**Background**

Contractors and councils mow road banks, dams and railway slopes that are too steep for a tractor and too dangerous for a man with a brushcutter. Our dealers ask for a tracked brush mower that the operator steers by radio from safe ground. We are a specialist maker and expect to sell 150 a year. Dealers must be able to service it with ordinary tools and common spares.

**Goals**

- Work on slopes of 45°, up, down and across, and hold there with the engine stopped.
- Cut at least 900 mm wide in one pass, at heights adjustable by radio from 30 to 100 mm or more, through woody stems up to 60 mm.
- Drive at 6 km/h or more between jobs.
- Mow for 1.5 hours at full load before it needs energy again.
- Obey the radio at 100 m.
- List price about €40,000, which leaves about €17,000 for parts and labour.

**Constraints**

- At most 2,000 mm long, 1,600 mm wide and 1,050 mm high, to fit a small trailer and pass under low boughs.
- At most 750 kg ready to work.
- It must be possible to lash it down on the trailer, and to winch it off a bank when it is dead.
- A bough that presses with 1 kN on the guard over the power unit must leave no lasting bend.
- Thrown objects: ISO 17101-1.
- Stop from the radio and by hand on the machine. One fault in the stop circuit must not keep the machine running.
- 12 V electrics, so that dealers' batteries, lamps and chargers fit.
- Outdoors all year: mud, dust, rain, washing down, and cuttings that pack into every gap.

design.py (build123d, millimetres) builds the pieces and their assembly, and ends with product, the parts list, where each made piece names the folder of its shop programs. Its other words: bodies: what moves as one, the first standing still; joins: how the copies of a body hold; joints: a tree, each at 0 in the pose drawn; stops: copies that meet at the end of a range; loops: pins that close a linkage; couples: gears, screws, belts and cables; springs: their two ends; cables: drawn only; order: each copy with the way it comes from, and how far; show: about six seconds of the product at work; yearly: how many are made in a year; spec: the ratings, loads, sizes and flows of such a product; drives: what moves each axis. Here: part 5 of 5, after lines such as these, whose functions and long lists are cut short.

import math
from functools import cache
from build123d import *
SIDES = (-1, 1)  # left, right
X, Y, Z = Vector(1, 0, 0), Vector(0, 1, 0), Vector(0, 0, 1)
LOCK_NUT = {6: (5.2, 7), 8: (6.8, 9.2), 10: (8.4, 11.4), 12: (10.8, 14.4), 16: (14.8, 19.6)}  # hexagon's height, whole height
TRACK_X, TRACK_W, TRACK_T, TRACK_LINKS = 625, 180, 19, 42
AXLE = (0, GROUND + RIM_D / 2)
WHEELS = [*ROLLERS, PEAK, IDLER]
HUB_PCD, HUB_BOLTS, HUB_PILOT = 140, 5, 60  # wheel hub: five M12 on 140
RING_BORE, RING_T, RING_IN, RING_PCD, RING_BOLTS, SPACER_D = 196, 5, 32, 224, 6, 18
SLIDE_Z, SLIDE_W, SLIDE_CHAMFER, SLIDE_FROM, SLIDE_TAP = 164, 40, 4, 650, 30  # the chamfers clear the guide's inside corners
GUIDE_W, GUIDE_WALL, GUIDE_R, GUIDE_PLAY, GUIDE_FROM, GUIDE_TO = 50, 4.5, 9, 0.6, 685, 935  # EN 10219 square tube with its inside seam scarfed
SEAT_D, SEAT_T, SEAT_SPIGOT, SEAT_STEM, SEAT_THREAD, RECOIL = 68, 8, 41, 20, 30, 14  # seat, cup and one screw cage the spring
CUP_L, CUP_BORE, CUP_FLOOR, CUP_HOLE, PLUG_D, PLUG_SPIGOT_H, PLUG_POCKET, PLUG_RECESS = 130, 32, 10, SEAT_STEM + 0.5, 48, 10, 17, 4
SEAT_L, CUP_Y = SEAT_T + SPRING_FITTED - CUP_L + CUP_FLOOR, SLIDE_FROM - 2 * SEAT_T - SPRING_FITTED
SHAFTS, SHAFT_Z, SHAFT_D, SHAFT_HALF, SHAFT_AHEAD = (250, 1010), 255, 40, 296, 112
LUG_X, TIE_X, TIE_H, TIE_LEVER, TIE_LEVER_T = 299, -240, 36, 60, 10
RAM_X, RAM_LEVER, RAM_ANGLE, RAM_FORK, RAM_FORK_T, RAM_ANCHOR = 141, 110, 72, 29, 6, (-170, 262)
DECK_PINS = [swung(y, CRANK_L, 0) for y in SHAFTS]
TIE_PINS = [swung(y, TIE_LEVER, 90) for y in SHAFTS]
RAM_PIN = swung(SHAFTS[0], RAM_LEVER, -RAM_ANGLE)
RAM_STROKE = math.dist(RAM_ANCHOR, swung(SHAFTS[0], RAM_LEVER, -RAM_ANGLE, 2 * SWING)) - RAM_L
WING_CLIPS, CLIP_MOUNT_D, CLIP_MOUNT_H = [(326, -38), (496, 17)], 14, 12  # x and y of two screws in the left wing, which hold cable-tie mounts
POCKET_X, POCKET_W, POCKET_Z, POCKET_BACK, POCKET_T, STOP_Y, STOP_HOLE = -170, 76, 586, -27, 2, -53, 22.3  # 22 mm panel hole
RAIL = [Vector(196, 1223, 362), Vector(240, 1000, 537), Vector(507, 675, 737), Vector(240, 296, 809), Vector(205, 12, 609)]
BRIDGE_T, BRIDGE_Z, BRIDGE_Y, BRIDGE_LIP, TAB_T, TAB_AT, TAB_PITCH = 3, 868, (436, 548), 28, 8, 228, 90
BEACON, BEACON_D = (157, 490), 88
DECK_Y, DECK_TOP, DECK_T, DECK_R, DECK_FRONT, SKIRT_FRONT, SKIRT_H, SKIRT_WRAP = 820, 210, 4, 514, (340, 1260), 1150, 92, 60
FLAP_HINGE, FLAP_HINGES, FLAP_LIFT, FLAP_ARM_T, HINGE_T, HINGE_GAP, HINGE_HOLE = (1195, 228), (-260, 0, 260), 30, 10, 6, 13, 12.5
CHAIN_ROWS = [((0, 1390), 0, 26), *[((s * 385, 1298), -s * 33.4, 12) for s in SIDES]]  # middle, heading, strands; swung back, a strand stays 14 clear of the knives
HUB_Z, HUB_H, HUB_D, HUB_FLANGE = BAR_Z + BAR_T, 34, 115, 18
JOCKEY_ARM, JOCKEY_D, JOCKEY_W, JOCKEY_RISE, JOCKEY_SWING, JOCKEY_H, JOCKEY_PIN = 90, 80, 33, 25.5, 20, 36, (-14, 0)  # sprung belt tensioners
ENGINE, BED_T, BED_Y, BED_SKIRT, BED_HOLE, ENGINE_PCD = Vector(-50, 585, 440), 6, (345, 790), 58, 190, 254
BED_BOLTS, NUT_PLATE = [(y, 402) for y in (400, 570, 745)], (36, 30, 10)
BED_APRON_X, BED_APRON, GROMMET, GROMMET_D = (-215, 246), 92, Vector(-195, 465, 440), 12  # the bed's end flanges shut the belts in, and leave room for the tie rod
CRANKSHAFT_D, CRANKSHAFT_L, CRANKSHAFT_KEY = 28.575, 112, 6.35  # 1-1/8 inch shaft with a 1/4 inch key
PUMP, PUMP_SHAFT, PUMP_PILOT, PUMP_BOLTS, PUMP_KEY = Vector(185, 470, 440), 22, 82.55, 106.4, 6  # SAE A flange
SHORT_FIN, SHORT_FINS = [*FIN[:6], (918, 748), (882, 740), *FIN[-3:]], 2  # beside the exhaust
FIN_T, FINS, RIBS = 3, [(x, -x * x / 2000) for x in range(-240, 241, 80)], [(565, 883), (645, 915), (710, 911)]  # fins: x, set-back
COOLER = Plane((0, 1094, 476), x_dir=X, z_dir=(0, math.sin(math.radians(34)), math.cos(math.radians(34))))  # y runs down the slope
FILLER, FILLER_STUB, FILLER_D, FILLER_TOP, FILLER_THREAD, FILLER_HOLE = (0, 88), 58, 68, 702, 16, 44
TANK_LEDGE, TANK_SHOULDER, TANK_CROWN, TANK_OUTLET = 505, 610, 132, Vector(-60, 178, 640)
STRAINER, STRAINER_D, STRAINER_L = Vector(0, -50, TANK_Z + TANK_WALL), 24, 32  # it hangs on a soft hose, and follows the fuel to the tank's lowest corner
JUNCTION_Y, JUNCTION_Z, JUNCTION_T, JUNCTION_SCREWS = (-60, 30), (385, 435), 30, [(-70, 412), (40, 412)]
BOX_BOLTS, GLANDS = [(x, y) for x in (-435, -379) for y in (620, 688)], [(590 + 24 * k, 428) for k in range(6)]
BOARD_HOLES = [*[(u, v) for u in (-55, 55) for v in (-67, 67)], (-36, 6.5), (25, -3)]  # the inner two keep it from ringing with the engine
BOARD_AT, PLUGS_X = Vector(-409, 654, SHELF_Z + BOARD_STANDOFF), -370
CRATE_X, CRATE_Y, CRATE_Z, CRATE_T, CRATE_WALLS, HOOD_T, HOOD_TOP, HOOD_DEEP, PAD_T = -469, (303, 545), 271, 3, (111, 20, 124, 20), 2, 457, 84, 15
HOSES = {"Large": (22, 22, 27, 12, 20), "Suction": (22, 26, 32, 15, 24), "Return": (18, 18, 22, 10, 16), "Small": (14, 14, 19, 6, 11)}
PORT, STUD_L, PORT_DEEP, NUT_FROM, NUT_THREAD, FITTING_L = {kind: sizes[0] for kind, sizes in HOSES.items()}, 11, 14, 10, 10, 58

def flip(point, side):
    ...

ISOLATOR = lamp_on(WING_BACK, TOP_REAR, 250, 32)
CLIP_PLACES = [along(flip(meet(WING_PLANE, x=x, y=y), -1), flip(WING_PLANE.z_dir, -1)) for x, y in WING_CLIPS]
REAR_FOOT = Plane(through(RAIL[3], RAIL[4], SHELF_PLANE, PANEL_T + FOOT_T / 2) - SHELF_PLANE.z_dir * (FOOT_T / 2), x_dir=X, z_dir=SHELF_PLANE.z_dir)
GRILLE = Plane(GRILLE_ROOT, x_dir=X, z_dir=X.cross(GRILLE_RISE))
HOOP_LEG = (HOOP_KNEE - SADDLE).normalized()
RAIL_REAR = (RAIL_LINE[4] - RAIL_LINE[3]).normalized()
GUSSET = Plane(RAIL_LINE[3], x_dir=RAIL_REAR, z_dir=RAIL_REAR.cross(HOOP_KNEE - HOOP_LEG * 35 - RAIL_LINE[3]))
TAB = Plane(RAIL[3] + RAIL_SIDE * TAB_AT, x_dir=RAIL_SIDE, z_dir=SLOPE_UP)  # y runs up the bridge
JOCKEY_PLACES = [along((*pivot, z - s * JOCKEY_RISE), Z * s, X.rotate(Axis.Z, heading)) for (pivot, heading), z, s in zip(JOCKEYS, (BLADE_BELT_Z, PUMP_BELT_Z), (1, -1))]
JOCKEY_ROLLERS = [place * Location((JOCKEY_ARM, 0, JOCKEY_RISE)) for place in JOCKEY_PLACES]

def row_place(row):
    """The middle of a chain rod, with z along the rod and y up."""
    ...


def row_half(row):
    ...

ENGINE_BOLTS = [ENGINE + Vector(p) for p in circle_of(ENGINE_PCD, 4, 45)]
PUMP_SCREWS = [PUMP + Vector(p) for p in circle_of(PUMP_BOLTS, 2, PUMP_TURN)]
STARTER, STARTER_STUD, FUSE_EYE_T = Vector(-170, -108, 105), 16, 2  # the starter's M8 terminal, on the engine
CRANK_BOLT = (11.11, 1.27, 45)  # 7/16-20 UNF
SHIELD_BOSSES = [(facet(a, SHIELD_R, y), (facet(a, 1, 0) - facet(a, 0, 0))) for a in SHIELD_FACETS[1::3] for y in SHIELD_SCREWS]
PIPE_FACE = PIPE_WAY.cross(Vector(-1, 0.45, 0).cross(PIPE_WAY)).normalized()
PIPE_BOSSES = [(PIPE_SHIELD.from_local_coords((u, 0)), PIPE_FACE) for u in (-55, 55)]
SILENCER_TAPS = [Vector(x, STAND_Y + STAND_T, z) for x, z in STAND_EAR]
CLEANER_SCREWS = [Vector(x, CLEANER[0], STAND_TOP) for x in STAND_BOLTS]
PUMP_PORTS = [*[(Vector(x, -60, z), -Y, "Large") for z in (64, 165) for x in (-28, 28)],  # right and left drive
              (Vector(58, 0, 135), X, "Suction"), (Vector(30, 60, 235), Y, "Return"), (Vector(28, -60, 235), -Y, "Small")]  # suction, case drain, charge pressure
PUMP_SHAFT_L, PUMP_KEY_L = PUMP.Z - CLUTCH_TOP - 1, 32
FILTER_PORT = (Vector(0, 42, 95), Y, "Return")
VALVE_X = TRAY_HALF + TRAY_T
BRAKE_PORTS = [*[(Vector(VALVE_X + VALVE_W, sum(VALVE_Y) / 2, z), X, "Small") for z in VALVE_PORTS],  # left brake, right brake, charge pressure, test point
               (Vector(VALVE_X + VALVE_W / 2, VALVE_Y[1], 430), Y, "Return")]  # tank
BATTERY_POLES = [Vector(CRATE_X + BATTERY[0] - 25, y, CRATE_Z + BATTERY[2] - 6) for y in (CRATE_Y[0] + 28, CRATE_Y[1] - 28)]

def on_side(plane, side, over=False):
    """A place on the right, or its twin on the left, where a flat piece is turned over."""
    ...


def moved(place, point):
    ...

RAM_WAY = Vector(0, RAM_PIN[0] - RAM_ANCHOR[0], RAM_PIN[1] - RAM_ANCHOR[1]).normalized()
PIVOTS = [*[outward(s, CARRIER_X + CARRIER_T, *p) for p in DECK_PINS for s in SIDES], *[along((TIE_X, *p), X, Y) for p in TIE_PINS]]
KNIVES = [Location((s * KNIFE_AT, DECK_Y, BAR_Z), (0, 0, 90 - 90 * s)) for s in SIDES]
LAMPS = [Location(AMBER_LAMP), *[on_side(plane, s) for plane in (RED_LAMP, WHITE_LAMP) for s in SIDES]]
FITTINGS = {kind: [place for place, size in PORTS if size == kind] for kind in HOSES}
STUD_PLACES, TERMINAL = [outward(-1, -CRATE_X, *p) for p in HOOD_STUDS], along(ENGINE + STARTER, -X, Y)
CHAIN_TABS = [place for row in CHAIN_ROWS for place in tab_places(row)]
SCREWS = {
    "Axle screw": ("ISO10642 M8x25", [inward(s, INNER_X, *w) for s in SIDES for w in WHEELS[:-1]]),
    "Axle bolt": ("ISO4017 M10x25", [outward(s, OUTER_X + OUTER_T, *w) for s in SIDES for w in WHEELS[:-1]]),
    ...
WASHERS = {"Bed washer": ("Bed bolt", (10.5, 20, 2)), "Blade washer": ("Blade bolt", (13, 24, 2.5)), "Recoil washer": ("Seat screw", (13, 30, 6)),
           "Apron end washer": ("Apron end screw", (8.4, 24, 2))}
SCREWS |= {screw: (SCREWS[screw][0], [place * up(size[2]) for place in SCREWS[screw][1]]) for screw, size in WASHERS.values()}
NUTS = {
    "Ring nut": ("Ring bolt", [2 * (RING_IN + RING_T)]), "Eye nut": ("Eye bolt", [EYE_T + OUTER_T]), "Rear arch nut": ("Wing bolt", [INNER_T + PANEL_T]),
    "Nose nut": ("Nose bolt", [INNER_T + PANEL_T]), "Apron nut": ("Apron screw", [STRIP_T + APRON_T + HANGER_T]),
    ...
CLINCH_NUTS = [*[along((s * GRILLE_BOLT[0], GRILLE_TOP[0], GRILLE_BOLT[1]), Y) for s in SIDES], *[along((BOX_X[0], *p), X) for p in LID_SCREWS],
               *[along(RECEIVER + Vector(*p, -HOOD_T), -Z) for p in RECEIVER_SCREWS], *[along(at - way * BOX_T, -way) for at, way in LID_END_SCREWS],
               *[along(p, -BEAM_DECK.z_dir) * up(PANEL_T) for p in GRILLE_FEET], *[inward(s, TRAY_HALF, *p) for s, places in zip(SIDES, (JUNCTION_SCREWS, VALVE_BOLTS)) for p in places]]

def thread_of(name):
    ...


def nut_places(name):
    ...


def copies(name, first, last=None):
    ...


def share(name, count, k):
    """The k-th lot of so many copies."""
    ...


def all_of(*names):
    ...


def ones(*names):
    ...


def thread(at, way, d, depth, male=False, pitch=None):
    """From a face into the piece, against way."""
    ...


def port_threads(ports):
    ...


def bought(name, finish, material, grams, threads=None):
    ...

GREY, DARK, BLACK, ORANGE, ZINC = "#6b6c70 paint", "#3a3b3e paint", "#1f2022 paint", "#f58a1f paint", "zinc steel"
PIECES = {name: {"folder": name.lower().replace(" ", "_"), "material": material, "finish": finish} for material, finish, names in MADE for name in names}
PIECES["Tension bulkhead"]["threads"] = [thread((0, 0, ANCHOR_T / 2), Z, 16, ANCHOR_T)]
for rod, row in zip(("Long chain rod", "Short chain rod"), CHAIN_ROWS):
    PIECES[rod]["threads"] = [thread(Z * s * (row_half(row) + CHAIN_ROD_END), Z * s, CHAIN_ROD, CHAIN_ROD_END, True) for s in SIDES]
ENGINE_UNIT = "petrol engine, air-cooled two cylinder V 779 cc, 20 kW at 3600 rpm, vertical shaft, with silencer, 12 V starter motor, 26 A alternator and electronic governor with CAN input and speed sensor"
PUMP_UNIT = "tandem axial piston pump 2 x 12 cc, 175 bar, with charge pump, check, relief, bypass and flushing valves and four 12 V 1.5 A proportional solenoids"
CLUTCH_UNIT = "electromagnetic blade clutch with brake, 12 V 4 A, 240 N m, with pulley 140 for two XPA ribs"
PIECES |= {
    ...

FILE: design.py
    "Fuel nipple": bought("fuel tank nipple with NBR bush", "black rubber", "rubber NBR", 8),
    "Fuel strainer": bought("weighted fuel pick-up with 100 micron strainer, for a 6 mm hose", "brass", "brass", 60),
    "Brake valve": bought("3/2 brake release solenoid valve 12 V 1.5 A in its manifold", BLACK, "aluminium", 1700, port_threads(BRAKE_PORTS)),
    "Chain": bought("link chain DIN5685-A 5 x 21, 4 links, zinc-plated", ZINC, "mild steel", 42),
    "Spindle key": bought("parallel key DIN 6885 A 12 x 8 x 28", "steel", "steel", 19), "Crank key": bought("parallel key 1/4 x 1/4 x 3-1/2 inch", "steel", "steel", 27),
    "Pump key": bought("parallel key DIN 6885 A 6 x 6 x 32", "steel", "steel", 9), "Pump washer": bought("wide washer 9 x 34 x 2.5", ZINC, "steel", 16),
    "Engine block": bought(ENGINE_UNIT, "#55575a paint", "aluminium", 40500, [thread(p - ENGINE, -Z, 10, 22) for p in ENGINE_BOLTS] + [thread(STARTER, X, 8, STARTER_STUD, True)]),
    "Engine shroud": bought(ENGINE_UNIT, "#232426 plastic", "PP", 4000), "Engine oil filter": bought(ENGINE_UNIT, "#3f6288 paint", "steel", 300),
    "Silencer": bought(ENGINE_UNIT, "#3d4048 paint", "steel", 6000, [thread(at, way, 6, 11) for at, way in SHIELD_BOSSES + PIPE_BOSSES] + [thread(p, -Y, 8, 14) for p in SILENCER_TAPS]),
    "Crankshaft": bought(ENGINE_UNIT, "steel", "steel", 1300, [thread((0, 0, -CRANKSHAFT_L), -Z, CRANK_BOLT[0], 40, False, CRANK_BOLT[1])]),
    "Crank bolt": bought("flange bolt 7/16-20 UNF x 1-3/4 inch, grade 8", ZINC, "steel", 70, [thread((0, 0, 0), Z, CRANK_BOLT[0], CRANK_BOLT[2], True, CRANK_BOLT[1])]),
    "Torque bush": bought("flanged rubber bush 16 x 26 x 14, NBR", "black rubber", "rubber NBR", 7),
    "Clutch field": bought(CLUTCH_UNIT, ZINC, "steel", 2200), "Clutch rotor": bought(CLUTCH_UNIT, ZINC, "steel", 5200),
    "Tandem pump": bought(PUMP_UNIT, BLACK, "cast iron", 18600, port_threads(PUMP_PORTS)),
    "Pump shaft": bought(PUMP_UNIT, "steel", "steel", 350, [thread((0, 0, -PUMP_SHAFT_L), -Z, 8, 22)]),
    "Blade belt": {**bought("banded cogged V-belt 2 x XPA, aramid cord, pitch length 1168", "black rubber", "rubber", 350), "flexible": True},
    "Pump belt": {**bought("banded cogged V-belt 2 x XPA, aramid cord, pitch length 972", "black rubber", "rubber", 290), "flexible": True},
    "Air cleaner": bought("cyclone air cleaner 5 inch with rain cap and duct", "#38393b plastic", "PP", 1700, [thread(p, -Z, 8, 16) for p in CLEANER_SCREWS]),
    "Return filter": bought("tank-top return filter 10 micron, 40 l/min", BLACK, "aluminium", 1500, port_threads([FILTER_PORT])),
    "Filler breather": bought("filler breather M18 x 1.5", "black plastic", "PA6", 30, [thread((0, 0, 0), Z, PORT["Return"], STUD_L, True)]),
    **{f"{kind} fitting": bought(f"straight stud adaptor M{stud} x 1.5 with soft seal to M{nut} x 1.5 cone, bore {bore}", ZINC, "steel", 4 * nut,
                                 [thread((0, 0, 0), Z, stud, STUD_L, True), thread(Z * (NUT_FROM + NUT_THREAD), Z, nut, NUT_THREAD + 2, True)])
       for kind, (stud, nut, _, bore, _) in HOSES.items()},
    **{f"{kind} hose end": bought(f"crimped hose end with swivel nut M{nut} x 1.5, bore {bore}", ZINC, "steel", 6 * hose, [thread(Z * NUT_FROM, -Z, nut, NUT_THREAD)])
       for kind, (_, nut, _, bore, hose) in HOSES.items()},
    "Board standoff": {"bought": "STANDOFF M3x10"}, "Cable gland": {"bought": "GLAND M16"},
    "Gland nut": bought("gland lock nut M16 x 1.5", "black plastic", "PA6", 2, [thread((0, 0, 4), Z, 16, 4, False, 1.5)]),
    "Battery": bought("AGM battery 12 V 60 Ah", "black plastic", "lead and PP", 17500),
    "Radio receiver": bought("radio receiver 434 MHz 12 V, 150 m, with CAN output, two stop relays and built-in aerial", "#4a4b4e plastic", "PC", 350),
    **{name: {"bought": size, "finish": ZINC} for name, (size, _) in SCREWS.items()},
    **{name: {"bought": f"ISO7040 M{thread_of(screw)[0]}"} for name, (screw, _) in NUTS.items()},
    "Pump bolt": bought("carriage bolt M10 x 40, DIN 603, class 8.8", ZINC, "steel", 38, [thread((0, 0, -14), Z, 10, 26, True)]),
    "Knife nut": bought("full-height lock nut ISO 7040 M16, class 10", ZINC, "steel", 36, [thread((0, 0, 0), -Z, 16, LOCK_NUT[16][1])]),
}

BODIES, JOINTS, JOINS, COUPLES, STOPS, SPRINGS, GROUPS = {"frame": ones("Left inner plate")}, [], [], [], [], [], []


def joint(name, on, members, at, axis, kind="hinge", **more):
    BODIES[name] = members
    JOINTS.append({"name": name, "type": kind, "on": on, "moves": name, "at": Vector(at), "axis": Vector(axis), **more})


def join(how, first, *others):
    JOINS.extend([first, other, how] for other in others)


def put(what, way=None, travel=0, **more):
    return {"put": [what] if isinstance(what, str) else what, **({"from": Vector(way), "travel": travel} if way else {}), **more}


def group(name, *steps):
    GROUPS.append({"group": name, "steps": [s for step in steps for s in (step if isinstance(step, list) else [step])]})
    return "@" + name


def axis_of(place):
    return moved(place, Z) - place.position


def fit_each(places, chosen, travel, then=()):
    """Steps that bring these copies in along their own axes, those that come the same way together; then: the moves further out."""
    lots = {}
    for copy in chosen:
        lots.setdefault(tuple(round(v, 6) for v in axis_of(places[int(copy.rpartition("-")[2]) - 1])), []).append(copy)
    return [put(lot, path=[Vector(way) * travel, *then]) if then else put(lot, way, travel) for way, lot in lots.items()]


def drive(name, chosen=None, then=(), nuts_on=True, nuts_then=()):
    """Lays on their washers, drives these screws, and runs their nuts on."""
    chosen = chosen or all_of(name)
    steps = [step for washer, (screw, _) in WASHERS.items() if screw == name for step in fit_each(SCREWS[name][1], [c.replace(name, washer) for c in chosen], 4, then)]
    steps += fit_each(SCREWS[name][1], chosen, thread_of(name)[1] + 1, then)
    for nut, (screw, _) in NUTS.items():
        if screw == name and nuts_on:
            steps += fit_each(nut_places(nut), [c.replace(name, nut) for c in chosen], 22, nuts_then)
    return steps


def fittings(kind, first, last=None, piece="fitting"):
    return fit_each(FITTINGS[kind], copies(f"{kind} {piece}", first, last), 12)


def hose_ends(kind, first, last=None):
    """The hoses come made up; their nuts are run on once both adaptors are in place."""
    return fittings(kind, first, last, "hose end")


def track_unit(k, s, side):
    """Bodies, joints, joins and assembly of one track unit."""
    out, one = X * s, lambda name: f"{name}-{k + 1}"
    rings, rims, spacers = share("Side ring", 2, k), share("Sprocket rim", 2, k), share("Ring spacer", 2 * RING_BOLTS, k)
    cheeks = [one("Left fork cheek"), one("Right fork cheek")]
    joint(f"{side} sprocket", "frame", [one("Wheel hub"), one("Sprocket"), *rings, *rims, *spacers, *share("Ring bolt", RING_BOLTS, k), *share("Ring nut", RING_BOLTS, k),
                                        *share("Wheel screw", HUB_BOLTS, k)],
          (s * TRACK_X, *AXLE), -X)
    joint(f"{side} fork", "frame", [one("Slide bar"), one("Fork back"), *cheeks, one("Idler axle"), one("Spring seat"), one("Seat screw"), one("Recoil washer"), *share("Idler bolt", 2, k),
                                    f"Axle sleeve-{8 * k + 8}", f"Bearing spacer-{8 * k + 8}", *share("Wheel bearing inner", 2, 8 * k + 7)],
          (s * TRACK_X, GUIDE_TO, SLIDE_Z), Y, "slide", range=[-RECOIL, 0])
    pairs = [[one("Spring seat"), one("Spring cup")], [one("Recoil washer"), one("Spring cup")]]
    STOPS.extend({"joint": f"{side} fork", "at": at, "between": pair} for at, pair in zip(JOINTS[-1]["range"], pairs))
    SPRINGS.append({"copy": one("Recoil spring"), "from": ["frame", [s * TRACK_X, CUP_Y + SEAT_T, SLIDE_Z]], "to": [f"{side} fork", [s * TRACK_X, SLIDE_FROM - SEAT_T, SLIDE_Z]]})
    wheels = []
    for n, (wheel, name) in enumerate(zip(share("Roller", 6, k) + share("Idler", 2, k), [*(f"roller {n + 1}" for n in range(6)), "peak roller", "idler"])):
        outer, inner = share("Wheel bearing outer", 2, 8 * k + n), share("Wheel bearing inner", 2, 8 * k + n)
        shaft = one("Idler axle") if name == "idler" else f"Roller axle-{7 * k + n + 1}"
        joint(f"{side} {name}", f"{side} fork" if name == "idler" else "frame", [wheel, *outer], (s * TRACK_X, *WHEELS[n]), -X)
        COUPLES.append({"follows": f"{side} {name}", "drive": f"{side} sprocket", "between": [wheel, rims[1]], "belt": one("Track")})
        join("press", wheel, *outer)
        wheels.append(group(f"{side} {name} unit", put(wheel), put([outer[0], inner[0]], -out, 40), put(f"Bearing spacer-{8 * k + n + 1}", out, 110),
                            put([outer[1], inner[1]], out, 40), put(shaft, -out, 150), put(f"Axle sleeve-{8 * k + n + 1}", out, 30)))
    bulkheads, frame, plate = share("Guide bulkhead", 2, k), f"{side.title()} inner plate-1", f"{side.title()} outer plate-1"
    join("weld", frame, *bulkheads, one("Tension bulkhead"), one("Tension web"))  # all welds are MAG fillets unless named
    join("weld", one("Tension web"), one("Tension bulkhead"), bulkheads[0])
    join("weld", one("Eye seat"), bulkheads[0])
    join("weld", one("Guide tube"), *bulkheads)
    join("weld", one("Fork back"), one("Slide bar"), *cheeks)
    for side_ring, rim in zip(rings, rims):
        join("weld", side_ring, rim)
    halves = [group(f"{side} ring {n + 1}", put(rings[n]), put(rims[n], out * (2 * n - 1), 10)) for n in range(2)]
    fork = group(f"{side} fork unit", put(one("Slide bar")), put(one("Fork back"), Y, 10), put(cheeks, Y, 10), put(wheels[7], Y, 140), drive("Idler bolt", share("Idler bolt", 2, k)))
    sprocket = group(f"{side} sprocket unit", put(halves[1]), fit_each(SCREWS["Ring bolt"][1], share("Ring bolt", RING_BOLTS, k), 95), put(spacers[RING_BOLTS:], -out, 95),
                     put(one("Sprocket"), -out, 70),
                     put(spacers[:RING_BOLTS], -out, 50), put(halves[0], -out, 30), put(share("Ring nut", RING_BOLTS, k), -out, 22))
    recoil = group(f"{side} recoil unit", put(one("Spring seat")), put(one("Recoil spring"), -Y, SEAT_L), put(one("Spring cup"), -Y, CUP_L + 5), put(one("Recoil washer"), -Y, CUP_L + 5),
                   put(one("Seat screw"), -Y, 2 * CUP_L))
    eyes = share("Lashing eye", 2, k)
    cover = group(f"{side} cover", put(plate), put(eyes[0], out, 10), drive("Eye bolt", share("Eye bolt", 2, k)))
    return group(f"{side} track unit", put(frame), put([*bulkheads, one("Tension bulkhead")], out, 10), put(one("Tension web"), Z, 10), put(one("Eye seat"), out, 10),
                 put(one("Guide tube"), Y, 220), put(fork, Y, 300), put(recoil, path=[-Y * 28, out * 120]), put(one("Thrust plug"), path=[-Y * 12, out * 110]),
                 put(one("Tension nut"), -Y, 10), drive("Tension bolt", [one("Tension bolt")]),
                 put([one("Wheel motor"), one("Wheel hub")], out, 210), drive("Motor screw", share("Motor screw", 4, k)), fittings("Large", 2 * k + 1, 2 * k + 2), fittings("Small", k + 1),
                 [put(wheel, -Z, 120) for wheel in wheels[:6]], put(wheels[6], out, 180), drive("Axle screw", share("Axle screw", 7, k)), put(sprocket, out, 130),
                 drive("Wheel screw", share("Wheel screw", HUB_BOLTS, k)),
                 put(cover, out, 40), drive("Axle bolt", share("Axle bolt", 7, k)), drive("Bulkhead bolt", [one("Bulkhead bolt")]), put(eyes[1], out, 10),
                 drive("Eye seat bolt", share("Eye seat bolt", 2, k)), put(share("Hatch spacer", 3, k), out, 10), put(f"{side.title()} hatch-1", out, 10),
                 drive("Hatch screw", share("Hatch screw", 3, k)))


TRACK_UNITS = [track_unit(k, s, side) for k, (s, side) in enumerate(zip(SIDES, ("left", "right")))]

# The lift: two shafts with cranks form a parallelogram, which the tie rod keeps level and the actuator sets
for k, name in enumerate(("rear lift shaft", "front lift shaft")):
    levers = [*share("Lift crank", 2, k), f"Tie lever-{k + 1}", *([] if k else copies("Actuator lever", 1, 2))]
    joint(name, "frame", [f"Lift shaft-{k + 1}", *levers, *share("Pivot bush", 2, k), *share("Shaft sleeve", 2, k), *share("Shaft bolt", 2, k), f"Pivot sleeve-{k + 5}",
                          f"Pivot bolt-{k + 5}", f"Pivot nut-{k + 5}",
                          *([] if k else ["Actuator pin-2", "Pin clip-2"])], (0, SHAFTS[k], SHAFT_Z), X)
    join("weld", f"Lift shaft-{k + 1}", *levers)
    join("weld", f"Arch tube-{k + 1}", *share("Arch leg", 2, k), *share("Shaft lug", 2, k))
for k in range(1, 5):
    join("weld", f"Arch leg-{k}", f"Arch end-{k}")
    join("press", f"Lift crank-{k}", f"Pivot bush-{k}")
    join("press", f"Shaft lug-{k}", f"Shaft bush-{k}")
join("press", "Tie rod-1", *copies("Pivot bush", 5, 6))
joint("tie rod", "rear lift shaft", ["Tie rod-1", *copies("Pivot bush", 5, 6)], (TIE_X, *TIE_PINS[0]), X)
joint("actuator", "frame", ones("Lift actuator"), (RAM_X, *RAM_ANCHOR), X)
joint("deck lift", "actuator", ones("Lift actuator rod"), (RAM_X, *RAM_PIN), RAM_WAY, "slide", range=[0, round(RAM_STROKE, 1)])
ENGINE_PARTS, CHAINS = ones("Engine block", "Engine shroud", "Engine oil filter", "Silencer"), copies("Chain", 1, sum(row[2] for row in CHAIN_ROWS))
NUT_PLATES, TAB_COPIES = copies("Nut plate", 1, 2 * len(BED_BOLTS)), copies("Chain tab", 1, len(CHAIN_TABS))
FIN_COPIES, RIB_COPIES = copies("Short fin", 1, SHORT_FINS) + copies("Guard fin", 1, len(FINS) - SHORT_FINS), copies("Guard rib", 1, len(RIBS))
DECK_PORTS = [("Large", 5, 8), ("Suction", 1, 2), ("Return", 4, 6), ("Small", 6, 6)]  # on the pump and the oil tank
joint("deck", "rear lift shaft", [
    *ones("Rear rib", "Front rib", "Tensioner bracket", "Belt cover", "Bore circlip", "Grommet", "Suction boss"), *copies("Side rib", 1, 2), *copies("Tensioner base", 1, 2),
    *copies("Box end", 1, 2), *[c for kind, first, last in DECK_PORTS for piece in ("fitting", "hose end") for c in copies(f"{kind} {piece}", first, last)],
    *ones("Deck top", "Spindle seat", "Left carrier", "Right carrier", "Guard foot", "Spindle housing", "Engine bed", "Torque post", "Torque bush", "Clutch field", "Tandem pump", "Blade belt",
          "Pump belt", "Engine stand",
          "Air cleaner", "Silencer shield", "Pipe shield", "Guard base", "Side guard", "Oil tank back", "Oil tank shell", "Oil tank strap", "Filler breather", "Filter seat", "Return filter", "Shelf",
          "Control box", "Control lid", "Lid seal", "Controller board", "Battery tray", "Battery", "Battery hood", "Radio receiver", "Main fuse", "Terminal nut"),
    *ENGINE_PARTS, *FIN_COPIES, *RIB_COPIES, *copies("Deck skirt", 1, 2), *NUT_PLATES, *copies("Battery pad", 1, 2), *copies("Hinge lug", 1, 6), *copies("Flap pin", 1, 3),
    *copies("Pin clip", 3, 5), *copies("Hinge shim", 1, 2), *copies("Spindle bearing outer", 1, 2), *copies("Hood stud", 1, 2), *copies("Hood nut", 1, 2),
    *copies("Tank boss", 1, 2), *copies("Clinch nut", 3, 8), *copies("Board standoff", 1, len(BOARD_HOLES)), *copies("Cable gland", 1, len(GLANDS)),
    *copies("Gland nut", 1, len(GLANDS)),
    *copies("Pivot sleeve", 1, 4), *copies("Pivot bolt", 1, 4), *copies("Pivot nut", 1, 4),
    *all_of("Housing bolt", "Bed bolt", "Bed washer", "Engine bolt", "Pump bolt", "Pump nut", "Guard bolt", "Stand bolt", "Silencer bolt", "Cleaner bolt", "Shield screw", "Tank bolt",
            "Filter screw", "Side guard bolt", "Tensioner bolt", "Tensioner nut", "Belt cover bolt",
            "Tray bolt", "Receiver screw", "Box screw", "Box nut", "Board screw", "Lid screw", "Lid end bolt")], (0, *DECK_PINS[0]), X)
joint("flap", "deck", [*ones("Front flap", "Long chain rod"), *copies("Short chain rod", 1, 2), *copies("Flap arm", 1, 3), *TAB_COPIES, *copies("Chain rod nut", 1, 6), *CHAINS],
      (0, *FLAP_HINGE), X, range=[0, FLAP_LIFT], holds_by="load")
STOPS += [{"joint": "flap", "at": 0, "between": ones("Front flap", "Deck top")}, {"joint": "flap", "at": FLAP_LIFT, "between": ["Flap arm-2", "Deck top-1"]}]
joint("engine", "deck", ones("Crankshaft", "Crank key", "Crank pulley", "Clutch rotor", "Crank bolt"), ENGINE, -Z)
joint("pump", "deck", ones("Pump shaft", "Pump key", "Pump pulley", "Pump washer", "Pump pulley bolt"), PUMP, -Z)
joint("blade", "deck", [*ones("Spindle", "Blade hub", "Blade pulley", "Blade bar"), *[c for name in ("Spindle bearing inner", "Spindle key", "Clamp washer", "Knife bush") for c in copies(name, 1, 2)],
                        *all_of("Spindle bolt", "Blade bolt", "Blade washer", "Knife bolt", "Knife nut")], (0, DECK_Y, HUB_Z), -Z)
for k, place in enumerate(KNIVES):
    joint(f"knife {k + 1}", "blade", [f"Knife-{k + 1}"], place.position, Z)
COUPLES += [{"follows": "blade", "drive": "engine", "between": ones("Blade pulley", "Clutch rotor"), "belt": "Blade belt-1"},
            {"follows": "pump", "drive": "engine", "between": ones("Pump pulley", "Crank pulley"), "belt": "Pump belt-1"}]
# Each tensioner's spring keeps 250 to 500 N in the slack span; as the belt beds in, the arm follows it past the place drawn
for k, (name, driver) in enumerate((("blade", "Clutch rotor-1"), ("pump", "Crank pulley-1"))):
    base, lever_arm, wheel_copy, belt = f"Tensioner base-{k + 1}", f"Tensioner arm-{k + 1}", f"Tensioner roller-{k + 1}", f"{name.title()} belt-1"
    joint(f"{name} tensioner", "deck", [lever_arm], JOCKEY_PLACES[k].position, axis_of(JOCKEY_PLACES[k]), range=[0, JOCKEY_SWING])
    joint(f"{name} tensioner roller", f"{name} tensioner", [wheel_copy], JOCKEY_ROLLERS[k].position, -Z)
    STOPS += [{"joint": f"{name} tensioner", "at": 0, "between": [wheel_copy, belt]}, {"joint": f"{name} tensioner", "at": JOCKEY_SWING, "between": [lever_arm, base]}]
    COUPLES.append({"follows": f"{name} tensioner roller", "drive": "engine", "between": [wheel_copy, driver], "belt": belt, "crossed": True})

RAILS, RODS = ones("Left rail", "Right rail"), ones("Long chain rod") + copies("Short chain rod", 1, 2)
ROW_CHAINS = [CHAINS[sum(row[2] for row in CHAIN_ROWS[:k]):][:CHAIN_ROWS[k][2]] for k in range(len(CHAIN_ROWS))]
BOX_NUTS, CARRIERS, DECK_WALLS = copies("Clinch nut", 3, 4) + copies("Clinch nut", 7, 8), ones("Left carrier", "Right carrier"), ones("Rear rib", "Front rib")
join("weld", "Deck top-1", *copies("Deck skirt", 1, 2), *ones("Spindle seat", "Guard foot", "Tensioner bracket"), *CARRIERS, *DECK_WALLS, *copies("Side rib", 1, 2), *copies("Hinge lug", 1, 6))
for rib in DECK_WALLS:
    join("weld", rib, "Spindle seat-1", *CARRIERS, *copies("Side rib", 1, 2))
join("weld", "Left carrier-1", "Tensioner bracket-1")
join("weld", "Front flap-1", *copies("Flap arm", 1, 3), *TAB_COPIES)
join("snap", "Spindle housing-1", "Bore circlip-1")
join("press", "Spindle-1", *copies("Spindle bearing inner", 1, 2))
join("weld", "Engine bed-1", "Torque post-1", *NUT_PLATES)
join("press", "Engine bed-1", "Grommet-1")
join("press", "Torque bush-1", "Torque post-1", "Clutch field-1")
join("weld", "Guard base-1", *FIN_COPIES)
join("weld", "Oil tank back-1", *ones("Oil tank shell", "Oil tank strap", "Suction boss"), "Tank boss-2")
join("weld", "Oil tank shell-1", "Tank boss-1", "Filter seat-1")
join("weld", "Control box-1", *copies("Box end", 1, 2))
join("press", "Control box-1", *copies("Board standoff", 1, len(BOARD_HOLES)), *BOX_NUTS[:2])
for end, nut in zip(copies("Box end", 1, 2), BOX_NUTS[2:]):
    join("press", end, nut)
join("press", "Battery tray-1", *copies("Hood stud", 1, 2))
join("press", "Rear beam-1", *copies("Clinch nut", 9, 10))
join("press", "Tank tray-1", *copies("Clinch nut", 11, 14))
join("press", "Battery hood-1", *copies("Clinch nut", 5, 6))
join("glue", "Control lid-1", "Lid seal-1")
join("glue", "Battery hood-1", "Battery pad-1")
join("glue", "Battery tray-1", "Battery pad-2")
join("glue", "Tank clamp-1", "Tank pad-1")
join("press", "Rear grille-1", *copies("Clinch nut", 1, 2))
join("weld", "Arch tube-1", "Tank tray-1", *copies("Beam stay", 1, 2))
join("weld", "Arch tube-2", *copies("Stay foot", 1, 2))
join("weld", "Rear beam-1", *ones("Left beam wing", "Right beam wing"))

join("weld", "Backing plate-1", *copies("Actuator lug", 1, 2), *copies("Beam stay", 1, 2))
join("weld", "Tow plate-1", "Tow eye-1")
join("weld", "Rear grille-1", "Grille mesh-1")  # spot welds
join("weld", "Rear top panel-1", *ones("Left rear wing", "Right rear wing", "Stop pocket"))
join("weld", "Nose panel-1", *ones("Left nose wing", "Right nose wing"))
join("press", "Fuel tank-1", "Fuel nipple-1")
join("weld", "Fuel tank-1", "Filler neck-1")  # spin weld
for k, (rail, wing) in enumerate(zip(RAILS, ones("Left beam wing", "Right beam wing")), 1):
    join("weld", rail, "Hoop-1", f"Gusset-{k}", f"Rear foot-{k}", f"Front foot-{k}", f"Bridge tab-{k}")
    join("weld", "Hoop-1", f"Gusset-{k}")
    join("weld", wing, f"Beam end-{k}")
for rib in RIB_COPIES:
    join("weld", rib, *FIN_COPIES[::3])
for rod, chains in zip(RODS, ROW_CHAINS):
    join("linked", rod, *chains)


def lift_frame(k, name, *extras):
    """A cross arch with its lift shaft."""
    levers = [] if k else [put("Actuator lever-1", X, 180), put("Actuator lever-2", X, 150)]
    shaft = group(f"{name} shaft", put(f"Lift shaft-{k + 1}"), levers, put(f"Tie lever-{k + 1}", -X, 110), [put(f"Lift crank-{2 * k + n + 1}", X * s, 20) for n, s in enumerate(SIDES)],
                  [put(f"Pivot bush-{2 * k + n + 1}", -X * s, 20) for n, s in enumerate(SIDES)])
    both = lambda piece, way, travel: [put(f"{piece}-{2 * k + n + 1}", X * s * way, travel) for n, s in enumerate(SIDES)]
    return group(f"{name} arch", put(f"Arch tube-{k + 1}"), both("Arch leg", 1, 20), both("Arch end", 1, 20), put(share("Shaft lug", 2, k), Y, 70), *extras, both("Shaft bush", -1, 20),
                 put(shaft, -Z, 150), both("Shaft sleeve", 1, 30), drive("Shaft bolt", share("Shaft bolt", 2, k)))


def jockey(k, *nut_way):
    way = axis_of(JOCKEY_PLACES[k - 1])
    return [put([f"Tensioner {piece}-{k}" for piece in ("base", "arm", "roller")], way, 60), *drive("Tensioner bolt", copies("Tensioner bolt", k), nuts_then=nut_way)]


def lamp(k, colour, n):
    return [put([f"{colour} lamp-{n}", f"{colour} lens-{n}"], axis_of(LAMPS[k - 1]), 15), *drive("Lamp screw", share("Lamp screw", 2, k - 1))]


DECK = group("deck weldment", put("Deck top-1"), put(copies("Deck skirt", 1, 2), -Z, 20), put([*ones("Spindle seat", "Guard foot"), *copies("Hinge lug", 1, 6)], Z, 20),
             put(CARRIERS, Z, 60), put(DECK_WALLS, Z, 80), put([*copies("Side rib", 1, 2), "Tensioner bracket-1"], Z, 80))
# The upper bearing is pressed on by its inner ring, while the spindle's lower end is supported
SPINDLE_SHAFT = group("spindle shaft", put("Spindle-1"), put(ones("Spindle bearing outer", "Spindle bearing inner"), -Z, 70))
SPINDLE_UNIT = group("spindle unit", put("Spindle housing-1"), put(SPINDLE_SHAFT, -Z, 130), put(["Spindle bearing outer-2", "Spindle bearing inner-2"], Z, 60), put("Bore circlip-1", Z, 40),
                     put("Spindle key-1", path=[X * 6, -Z * 60]), put("Spindle key-2", path=[X * 6, Z * 40]))
BLADE = group("blade unit", put("Blade bar-1"), put(copies("Knife", 1, 2), -Z, 20), put(copies("Knife bush", 1, 2), -Z, 20), drive("Knife bolt"))
FLAP = group("flap unit", put("Front flap-1"), put(copies("Flap arm", 1, 3), Z, 20), put(TAB_COPIES, -Z, 20),
             *[step for k, (rod, chains, row) in enumerate(zip(RODS, ROW_CHAINS, CHAIN_ROWS)) for way in [axis_of(row_place(row)) * (-1 if k == 1 else 1)] for step in (
                 put(chains, -Z, 30), put(rod, way, 2 * row_half(row) + 30), put(f"Chain rod nut-{2 * k + 1}", -axis_of(row_place(row)), 10),
                 put(f"Chain rod nut-{2 * k + 2}", axis_of(row_place(row)), 10))])
GUARD = group("engine guard", put("Guard base-1"), put(FIN_COPIES, Z, 20), [put(rib, -Y, 60) for rib in RIB_COPIES])
POWER = group("power unit", put("Engine bed-1"), put(["Torque post-1", *NUT_PLATES], -Z, 60), put("Grommet-1", Z, 15), jockey(2), put([*ENGINE_PARTS, "Crankshaft-1"], Z, 130), drive("Engine bolt"),
              put(ones("Tandem pump", "Pump shaft"), Z, 45), drive("Pump bolt", nuts_on=False),
              [put(nut, path=[Z * 19, (p - PUMP) * 1.5]) for nut, p in zip(all_of("Pump nut"), PUMP_SCREWS)], put(ones("Main fuse"), -X, 20), put(ones("Terminal nut"), -X, 20),
              put(ones("Crank key", "Pump key"), X, 5), put(ones("Crank pulley", "Pump pulley"), -Z, 110), put("Pump washer-1", -Z, 10), drive("Pump pulley bolt"),
              put("Pump belt-1", in_place="wound"), put("Torque bush-1", -Z, 25),  # the belt is endless, and goes on together with the pump's pulley, with the tensioner swung back
              put(ones("Clutch field", "Clutch rotor"), -Z, 90), put("Crank bolt-1", -Z, 60), put(GUARD, Y, 150), drive("Guard bolt"),
              put("Engine stand-1", -Y, 100), drive("Stand bolt"), drive("Silencer bolt"),
              put("Air cleaner-1", -Y, 120), drive("Cleaner bolt"), put("Silencer shield-1", -Y, 450), put("Pipe shield-1", PIPE_FACE, 30), drive("Shield screw"),
              fittings("Large", 5, 8), fittings("Suction", 1), fittings("Return", 4), fittings("Small", 6))
OIL_TANK = group("oil tank", put("Oil tank back-1"), put("Oil tank shell-1", X, 160), put("Oil tank strap-1", -X, 10), put(["Suction boss-1", "Tank boss-2"], -Y, 10),
                 put(["Tank boss-1", "Filter seat-1"], Z, 10),
                 put("Return filter-1", Z, 180), drive("Filter screw"), put("Filler breather-1", Z, 15), fittings("Suction", 2), fittings("Return", 5, 6))
BOX = group("box", put("Control box-1"), put(copies("Box end", 1, 2), Z, 90), fit_each(CLINCH_NUTS, BOX_NUTS, 10), put(copies("Board standoff", 1, len(BOARD_HOLES)), Z, 15))
CONTROLS = group("control unit", put("Shelf-1"), put(BOX, Z, 10), drive("Box screw"),
                 put("Controller board-1", Z, 90), drive("Board screw"),
                 put(copies("Cable gland", 1, len(GLANDS)), X, 12), put(copies("Gland nut", 1, len(GLANDS)), -X, 10),
                 put(group("lid", put("Control lid-1"), put("Lid seal-1", -Z, 20)), Z, 80), drive("Lid screw"), drive("Lid end bolt"))
HOOD = group("hood", put("Battery hood-1"), put(copies("Clinch nut", 5, 6), -Z, 10), put("Battery pad-1", -Z, 200), put("Radio receiver-1", Z, 10), drive("Receiver screw"))
TIE = group("tie", put("Tie rod-1"), put(copies("Pivot bush", 5, 6), -X, 20))
BEAM = group("beam", put("Rear beam-1"), put("Left beam wing-1", -X, 20), put("Right beam wing-1", X, 20), put("Beam end-1", -X, 20), put("Beam end-2", X, 20),
             fit_each(CLINCH_NUTS, copies("Clinch nut", 9, 10), 10), put("Apron hanger-1", Y, 50), drive("Hanger screw"),
             put("Rubber apron-1", -Y, 20), put("Apron strip-1", -Y, 20), drive("Apron screw"))
ANCHOR = group("anchor", put("Backing plate-1"), put([*copies("Actuator lug", 1, 2), *copies("Beam stay", 1, 2)], Y, 10))
HITCH = group("tow hitch", put("Tow plate-1"), put("Tow eye-1", -Y, 10))
REAR_ARCH = group("rear body", put("Rear top panel-1"), put("Left rear wing-1", -X, 20), put("Right rear wing-1", X, 20), put("Stop pocket-1", -Z, 60),
                  put(ones("Emergency stop body", "Emergency stop head"), Z, 70), put("Emergency stop contacts-1", -Z, 25),
                  put("Battery isolator-1", -axis_of(on_side(ISOLATOR, -1)), 60), put("Isolator nut-1", axis_of(on_side(ISOLATOR, -1)), 60), lamp(1, "Amber", 1), lamp(2, "Red", 1), lamp(3, "Red", 2),
                  put(copies("Tie mount", 1, 2), -axis_of(CLIP_PLACES[0]), 15), drive("Mount screw"))
NOSE = group("nose", put("Nose panel-1"), put("Left nose wing-1", -X, 20), put("Right nose wing-1", X, 20), lamp(4, "White", 1), lamp(5, "White", 2))
CAGE = group("cage", put("Hoop-1"), *[[put(rail, -flip(HOOP_LEG, s), 30), put(f"Gusset-{k}", flip(GUSSET.z_dir, s), 25), put(f"Bridge tab-{k}", flip(TAB.y_dir, s), 15),
                                       put(f"Rear foot-{k}", flip(RAIL_REAR, s), 20), put(f"Front foot-{k}", flip(RAIL[0] - RAIL[1], s).normalized(), 60)] for k,
                                       (s, rail) in enumerate(zip(SIDES, RAILS), 1)])
BRIDGE = group("bridge", put("Bridge-1"), put(ones("Beacon base", "Beacon lens", "Beacon cap"), Z, 10), drive("Beacon screw"))
TRAY = group("tray", put("Tank tray-1"), fit_each(CLINCH_NUTS, copies("Clinch nut", 11, 14), 10))
ARCH_UNITS = [lift_frame(0, "rear", put(TRAY, Z, 10), put(ANCHOR, -Z, 30)), lift_frame(1, "front", put(copies("Stay foot", 1, 2), Z, 10))]
GRILLE_UNIT = group("grille", put("Rear grille-1"), put("Grille mesh-1", -GRILLE.z_dir, 50), put(copies("Clinch nut", 1, 2), Y, 10))
UPPER_BODY = group("upper body", put(CAGE), put(REAR_ARCH, -REAR_FOOT.z_dir, 80), put(NOSE, -Z, 80), drive("Cage bolt"), put(BRIDGE, Z, 100), drive("Bridge bolt"))
UNDER_ARCH = [-Y * 60, Z * 450]
WING_NUTS = [put(nut, path=[axis_of(place) * 140, Z * (440 - place.position.Z), Y * (240 - place.position.Y), Z * 500]) for nut, place in zip(all_of("Rear arch nut"), nut_places("Rear arch nut"))]
ORDER = [s for step in [
    put(DECK), put(SPINDLE_UNIT, Z, 80), drive("Housing bolt"), put("Blade hub-1", -Z, 50), put("Blade pulley-1", Z, 40), put("Clamp washer-1", -Z, 10), put("Clamp washer-2", Z, 10),
    drive("Spindle bolt"),
    put(BLADE, -Z, 70), drive("Blade bolt"), put(FLAP, Z, 130), put(copies("Hinge shim", 1, 2), Z, 40), put(copies("Flap pin", 1, 3), -X, 35), put(copies("Pin clip", 3, 5), -Y, 15),
    put(ARCH_UNITS[0], path=[Z * 60, -Y * 45, Z * 250]), put(ARCH_UNITS[1], Z, 250),
    fit_each(PIVOTS, copies("Pivot sleeve", 1, 4), 22, UNDER_ARCH), drive("Pivot bolt", copies("Pivot bolt", 1, 4), UNDER_ARCH, nuts_then=UNDER_ARCH),
    put(TIE, X, 20), fit_each(PIVOTS, copies("Pivot sleeve", 5, 6), 20), drive("Pivot bolt", copies("Pivot bolt", 5, 6)), jockey(1, -Y * 80, Z * 400),
    put(POWER, Z, 200), drive("Bed bolt"), put("Blade belt-1", in_place="wound"),  # the belt is endless, and goes on together with the blade's pulley, with the tensioner swung back
    put("Belt cover-1", Y, 260), drive("Belt cover bolt"),
    put(OIL_TANK, X, 60), drive("Tank bolt"), put("Side guard-1", X, 60), drive("Side guard bolt"),
    put(group("crate", put("Battery tray-1"), put(copies("Hood stud", 1, 2), X, 20), put("Battery pad-2", -X, 20)), -X, 30),
    drive("Tray bolt", copies("Tray bolt", 1, 4), [-X * 20, Z * 120, -X * 300]), put(CONTROLS, -X, 30), drive("Tray bolt", copies("Tray bolt", 5, 6), [-X * 300]),
    put("Battery-1", path=[Z * (CRATE_WALLS[2] + 1), -X * 220]), put(HOOD, -X, 220), put(copies("Hood nut", 1, 2), -X, 15),
    put("Junction box-1", -X, 20), drive("Junction screw"),
    put(group("tank", put("Fuel tank-1"), put("Filler neck-1", Z, 20)), path=[Z * 45, -Y * 320]), put("Fuel nipple-1", Y, 26),
    put("Fuel strainer-1", path=[Y * (FILLER[1] - STRAINER.Y - STRAINER_L / 2), Z * 330]), put("Filler cap-1", Z, 25),
    put(copies("Clamp spacer", 1, 2), Z, 60), put(group("strap", put("Tank clamp-1"), put("Tank pad-1", -Z, 15)), path=[Z * 10, -Y * 120]), drive("Clamp bolt"),
    put("Brake valve-1", X, 20), drive("Valve screw"), fittings("Small", 3, 5), hose_ends("Small", 3, 5), fittings("Return", 3), put("Test point-1", X, 12),
    put(BEAM, -Y, 100), drive("Beam screw"), put(HITCH, -Y, 10), drive("Tow screw"), [put(unit, X * s, 260) for unit, s in zip(TRACK_UNITS, SIDES)], drive("Frame bolt"), drive("Apron end screw"),
    put(ones("Lift actuator", "Lift actuator rod"), -Z, 200), put(copies("Actuator pin", 1, 2), -X, 50), put(copies("Pin clip", 1, 2), -Y, 15),
    hose_ends("Large", 1, 8), hose_ends("Suction", 1, 2), hose_ends("Return", 3, 6), hose_ends("Small", 1, 2), hose_ends("Small", 6),
    put(GRILLE_UNIT, GRILLE.z_dir, 60), drive("Grille foot screw"), put(UPPER_BODY, Z, 700), drive("Wing bolt", nuts_on=False), WING_NUTS, drive("Grille top screw"),
    drive("Nose bolt", nuts_on=False), fit_each(nut_places("Nose nut"), all_of("Nose nut"), 150, [Z * 600]),
    put(copies("Cooler stay", 1, 2), Z, 150), drive("Stay bolt"), put("Oil cooler-1", COOLER.z_dir, 150), drive("Core bolt"), fittings("Return", 1, 2), hose_ends("Return", 1, 2),
    put("Cooler mesh-1", COOLER.z_dir, 40), put("Cooler cover-1", COOLER.z_dir, 60), drive("Cover screw"),
    put(copies("Track", 1, 2), in_place="wound"),  # each is endless, and is walked onto its wheels with the tension bolt backed off
] for s in (step if isinstance(step, list) else [step])]


def cable(d, *runs, finish="black rubber"):
    """A hose or lead along runs (body, corner, corner, ...), which are clipped to their bodies; between two runs it hangs free."""
    stops = []
    for body, *corners in runs:
        corners = [Vector(p) for p in corners]
        ways = [(b - a).normalized() for a, b in zip(corners, corners[1:])]
        points = [(corners[0], ways[0])]
        for corner, u, v in zip(corners[1:], ways, ways[1:]):
            back = 3.3 * d * math.tan(math.radians(u.get_angle(v)) / 2)  # bends of 3.3 diameters' radius
            points += [(corner - u * back, u), (corner + v * back, v)]
        stops += [[body, point, way] for point, way in [*points, (corners[-1], ways[-1])]]
    return {"d": d, "finish": finish, "through": stops}


def out_of(place, *distances):
    return [moved(place, Z * s) for s in distances]


def hose_from(fitting, straight):
    return out_of(fitting, FITTING_L, FITTING_L + straight)


def hose_to(fitting, straight):
    return hose_from(fitting, straight)[::-1]


def from_board(k, x=-284):
    """From the k-th plug of the controller out through its gland."""
    y, z = GLANDS[k]
    return [(PLUGS_X, y, BOARD_AT.Z + 12), (PLUGS_X, y, z), (x, y, z)]


def behind(lamp, straight):
    return out_of(lamp, -straight, 0)


JUNCTION, BATTERY_PLUS, BATTERY_MINUS = Vector(-VALVE_X - JUNCTION_T / 2, 0, 0), *[pole + Vector(9, 0, -4) for pole in BATTERY_POLES]
JUNCTION_TOP, JUNCTION_FOOT, ISOLATOR_AT = JUNCTION + Z * JUNCTION_Z[1], JUNCTION + Z * JUNCTION_Z[0], on_side(ISOLATOR, -1)
(LARGE, SUCTION, RETURN, SMALL), (LARGE_D, SUCTION_D, RETURN_D, SMALL_D) = FITTINGS.values(), [sizes[-1] for sizes in HOSES.values()]
SOLENOID_X, TIES = PUMP.X + 102, [moved(place, -Z * (CLIP_MOUNT_H + 2.5)) for place in CLIP_PLACES]
# Oil: each pump drives one wheel motor in a closed loop, at 175 bar and 43 l/min (6.3 m/s in the hoses). The charge pump sucks 18 l/min from the tank (1.7 m/s) and, through
#   the brake valve, releases both brakes; unfed, the valve lets their oil back to the tank. Flushing valves and case drain send the hot oil through cooler and return filter to the tank.
# Supply: 12 V from the 60 Ah battery and the 26 A alternator, through the isolator to the starter (100 A) and, through the 35 A fuse on its terminal, to the controller.
#   The controller's regulator gives 5 V, 0.3 A, for its logic and the lift's potentiometer. Each branch has its own fuse on the board.
# Stop: two channels, each a contact of the button in series with a stop contact of the receiver, each holding one of two relays that lie in series. They feed all below but the lamps
#   and the fan. Open, they let the pumps centre, the track brakes and the blade brake close, and the ignition die. The controller reads both back, and doesn't start with one welded.
# Plug 1, supply.  Plug 2, receiver: CAN and both stop contacts.  Plug 3, rear loom to the junction box: lift actuator 10 A on two reversing relays, its potentiometer,
#   brake valve 1.5 A, both channels of the stop button, rear lamps and beacon 2.4 A.  Plug 4, engine: ignition 3 A, start solenoid 3 A, clutch 4 A, CAN to the governor,
#   speed and oil pressure inputs.  Plug 5, pumps: four proportional solenoids of 1.5 A, pulsed.  Plug 6, front loom: fan 6 A and front lamps 1 A.
#   What drives or releases something is switched on its plus side, so that a lead that chafes through to the frame blows a fuse and starts nothing.
CABLES = [
    cable(LARGE_D, ("deck", *hose_from(LARGE[4], 62), (60, 250, 520), (-60, 235, 520)), ("frame", (-285, 190, 420), (-325, 100, 400), *hose_to(LARGE[0], 62))),
    cable(LARGE_D, ("deck", *hose_from(LARGE[6], 62), (60, 265, 570), (-150, 255, 560)), ("frame", (-335, 185, 450), (-390, 95, 385), *hose_to(LARGE[1], 68))),
    cable(LARGE_D, ("deck", *hose_from(LARGE[5], 35), (245, 275, 500)), ("frame", (335, 130, 410), *hose_to(LARGE[2], 110))),
    cable(LARGE_D, ("deck", *hose_from(LARGE[7], 40), (275, 265, 580)), ("frame", (385, 160, 430), *hose_to(LARGE[3], 110))),
    cable(SUCTION_D, ("deck", *hose_from(SUCTION[1], 85), (430, 410, 480), (420, 470, 575), *out_of(SUCTION[0], FITTING_L))),
    cable(RETURN_D, ("deck", *hose_from(RETURN[3], 25), (262, 700, 660), (275, 790, 590)), ("frame", (325, 990, 420), *hose_to(RETURN[1], 85))),
    cable(RETURN_D, ("frame", *hose_from(RETURN[0], 60), (-263, 945, 365), (275, 945, 365), (270, 935, 428)), ("deck", (262, 860, 640), (275, 842, 690), *hose_to(RETURN[4], 54))),
    cable(RETURN_D, ("frame", *hose_from(RETURN[2], 60), (280, 135, 430)), ("deck", (335, 370, 420), *out_of(RETURN[5], FITTING_L))),
    cable(SMALL_D, ("deck", *hose_from(SMALL[5], 30), (290, 270, 620)), ("frame", (435, 130, 400), (430, 50, 386), (400, 0, 400), *hose_to(SMALL[4], 38))),
    cable(SMALL_D, ("frame", *hose_from(SMALL[3], 52), (445, 0, 343), *out_of(SMALL[1], FITTING_L))),
    cable(SMALL_D, ("frame", *hose_from(SMALL[2], 40), (400, -125, 322), (220, -125, 360), (-220, -125, 360), (-330, -60, 300), (-445, -85, 335), (-445, 0, 335), *out_of(SMALL[0], FITTING_L))),
    cable(9, ("frame", STRAINER + Vector(0, STRAINER_L, STRAINER_D / 2), (0, 80, 405), (-60, 95, 520), (-60, 105, 640), TANK_OUTLET - Y * 25)),
    cable(10, ("frame", TANK_OUTLET + Y * 22, TANK_OUTLET + Y * 45), ("deck", (-125, 330, 680), (-125, 425, 690))),
    cable(9, ("deck", BATTERY_PLUS, BATTERY_PLUS + X * 50, (-290, 275, 440)), ("frame", (-445, 130, 385), *out_of(ISOLATOR_AT * Location((6, 0)), -70, -30)), finish="red rubber"),
    cable(9, ("frame", *out_of(ISOLATOR_AT * Location((-6, 0)), -30, -70), (-410, 140, 410)), ("deck", (-235, 285, 468), (-245, 350, 510), (-255, 415, 515), *out_of(TERMINAL, STARTER_STUD + 42, STARTER_STUD)),
          finish="red rubber"),
    cable(9, ("deck", BATTERY_MINUS, BATTERY_MINUS + X * 22, (-250, 498, 455), (-165, 497, 452))),
    cable(8, ("deck", *from_board(0), (-284, 585, 495), *[moved(TERMINAL, (u, 0, 12)) for u in (80, 39)])),
    cable(6, ("deck", *from_board(1, -290), (-290, 614, 480), (-380, 560, 480), (-380, 470, 475), (-380, 433, 475))),
    cable(9, ("deck", *from_board(2, -281), (-281, 638, 495), (-335, 600, 505), (-325, 400, 505), (-285, 290, 495)), ("frame", (-246, 130, 408), (-246, JUNCTION_Y[1], 424))),
    cable(7, ("deck", *from_board(3), (-284, 662, 490), (-290, 610, 600), (-275, 600, 700), (-216, 600, 700))),
    cable(4, ("deck", (-143, 492, 490), (GROMMET.X, GROMMET.Y, 490), (GROMMET.X, GROMMET.Y, 370), (-115, 547.5, 370))),
    cable(7, ("deck", *from_board(4), (-284, 686, 480), (-322, 660, 520), (-350, 500, 520), (-345, 420, 490), (-280, 330, 475), (-180, 325, 470), (325, 335, 470), (335, 443, 515), (SOLENOID_X, 443, 515))),
    *[cable(4, ("deck", (SOLENOID_X, *a), (SOLENOID_X + 20, *a), (SOLENOID_X + 20, *b), (SOLENOID_X, *b)))
      for a, b in (((449, 521), (449, 629)), ((443, 641), (497, 641)), ((491, 629), (491, 521)))],
    cable(6, ("deck", *from_board(5, -292), (-292, 710, 384), (-292, 752, 384), (-400, 752, 384)),
          ("frame", (-420, 865, 360), (-420, 950, 360), (-300, 1000, 345), (-100, 1000, 335), *[COOLER.from_local_coords((u, 0, -120)) for u in (-85, -45)])),
    *[cable(4, ("frame", COOLER.from_local_coords((s * 32, 32, -120)), (s * 110, 1085, 325), (s * 260, 1130, 300), *behind(lamp, 40))) for s, lamp in zip(SIDES, LAMPS[3:])],
    cable(7, ("frame", JUNCTION_FOOT - Y * 40, (-246, -40, 345), (0, -40, 345)), ("actuator", (85, -55, 315), (115, -59, 290))),
    cable(5, ("frame", JUNCTION_FOOT + Y * 10, (-246, 10, 365), (215, 60, 365), (268, 60, 350), (268, 28, 350))),
    cable(6, ("frame", JUNCTION_TOP - Y * 49, (-246, STOP_Y, 550), (POCKET_X - 15, STOP_Y, 550))),
    cable(4, ("frame", JUNCTION_TOP - Y * 30, (-246, -30, 525), TIES[0], *behind(LAMPS[1], 25))),
    cable(4, ("frame", JUNCTION_TOP - Y * 15, (-246, -15, 530), (-100, -45, 532), *behind(LAMPS[0], 40))),
    cable(4, ("frame", JUNCTION_TOP, (-246, 0, 526), (240, 0, 526), *behind(LAMPS[2], 35))),
    cable(4, ("frame", JUNCTION_TOP + Y * 15, (-246, 15, 532), (205, 20, 532), (207, 70, 620), (238, 300, 784), (238, 400, 800), (*BEACON, 835), (*BEACON, BRIDGE_Z + BRIDGE_T))),
]

product = {
    "name": "Radio-controlled tracked brush mower",
    "yearly": 150,
    "pieces": PIECES, "bodies": BODIES, "joints": JOINTS, "joins": JOINS, "couples": COUPLES, "stops": STOPS, "springs": SPRINGS,
    "loops": [{"between": ["deck", "front lift shaft"], "at": [0, *DECK_PINS[1]], "axis": X},
              {"between": ["tie rod", "front lift shaft"], "at": [TIE_X, *TIE_PINS[1]], "axis": X},
              {"between": ["deck lift", "rear lift shaft"], "at": [RAM_X, *RAM_PIN], "axis": X}],
    # Tracks: 12 cc at 3600 rpm into 250 cc gives up to 173 rpm, and 135 rpm is 7 km/h; 120 bar gives 430 N m and 175 bar 620 N m
    "drives": [*[{"joint": f"{side} sprocket", "by": [f"Wheel motor-{k}", f"Wheel hub-{k}"], "rated": 430, "peak": 620, "speed": 810, "brake": True} for k, side in enumerate(("left", "right"), 1)],
               {"joint": "deck lift", "by": ones("Lift actuator", "Lift actuator rod"), "rated": 6000, "peak": 6000, "speed": 5, "brake": True},  # its screw locks itself
               {"joint": "engine", "by": ones("Engine block", "Crankshaft"), "rated": 52, "peak": 55, "speed": 21600}],
    "cables": CABLES,
    "order": GROUPS + ORDER,
    "show": [{"move": {"engine": 720}, "seconds": 1, "steady": True},
             {"move": {"deck lift": 68, "engine": 2160}, "seconds": 1.5, "steady": True},
             {"move": {"left sprocket": 360, "right sprocket": 360, "engine": 4320, "flap": 20}, "seconds": 2, "steady": True},
             {"move": {"left sprocket": 540, "right sprocket": 180, "engine": 5760, "flap": 0, "deck lift": 0}, "seconds": 1.5, "steady": True}],
    "spec": {"size": [1430, 1720, 900], "grams": 640000, "volts": 12, "use": "vehicle, outdoor", "rpm": 3600,
             "flows": [{"of": "petrol", "bar": 0.1, "in": [*FILLER, FILLER_TOP - 10], "out": TANK_OUTLET + Y * 20, "bore": 5}]},
}
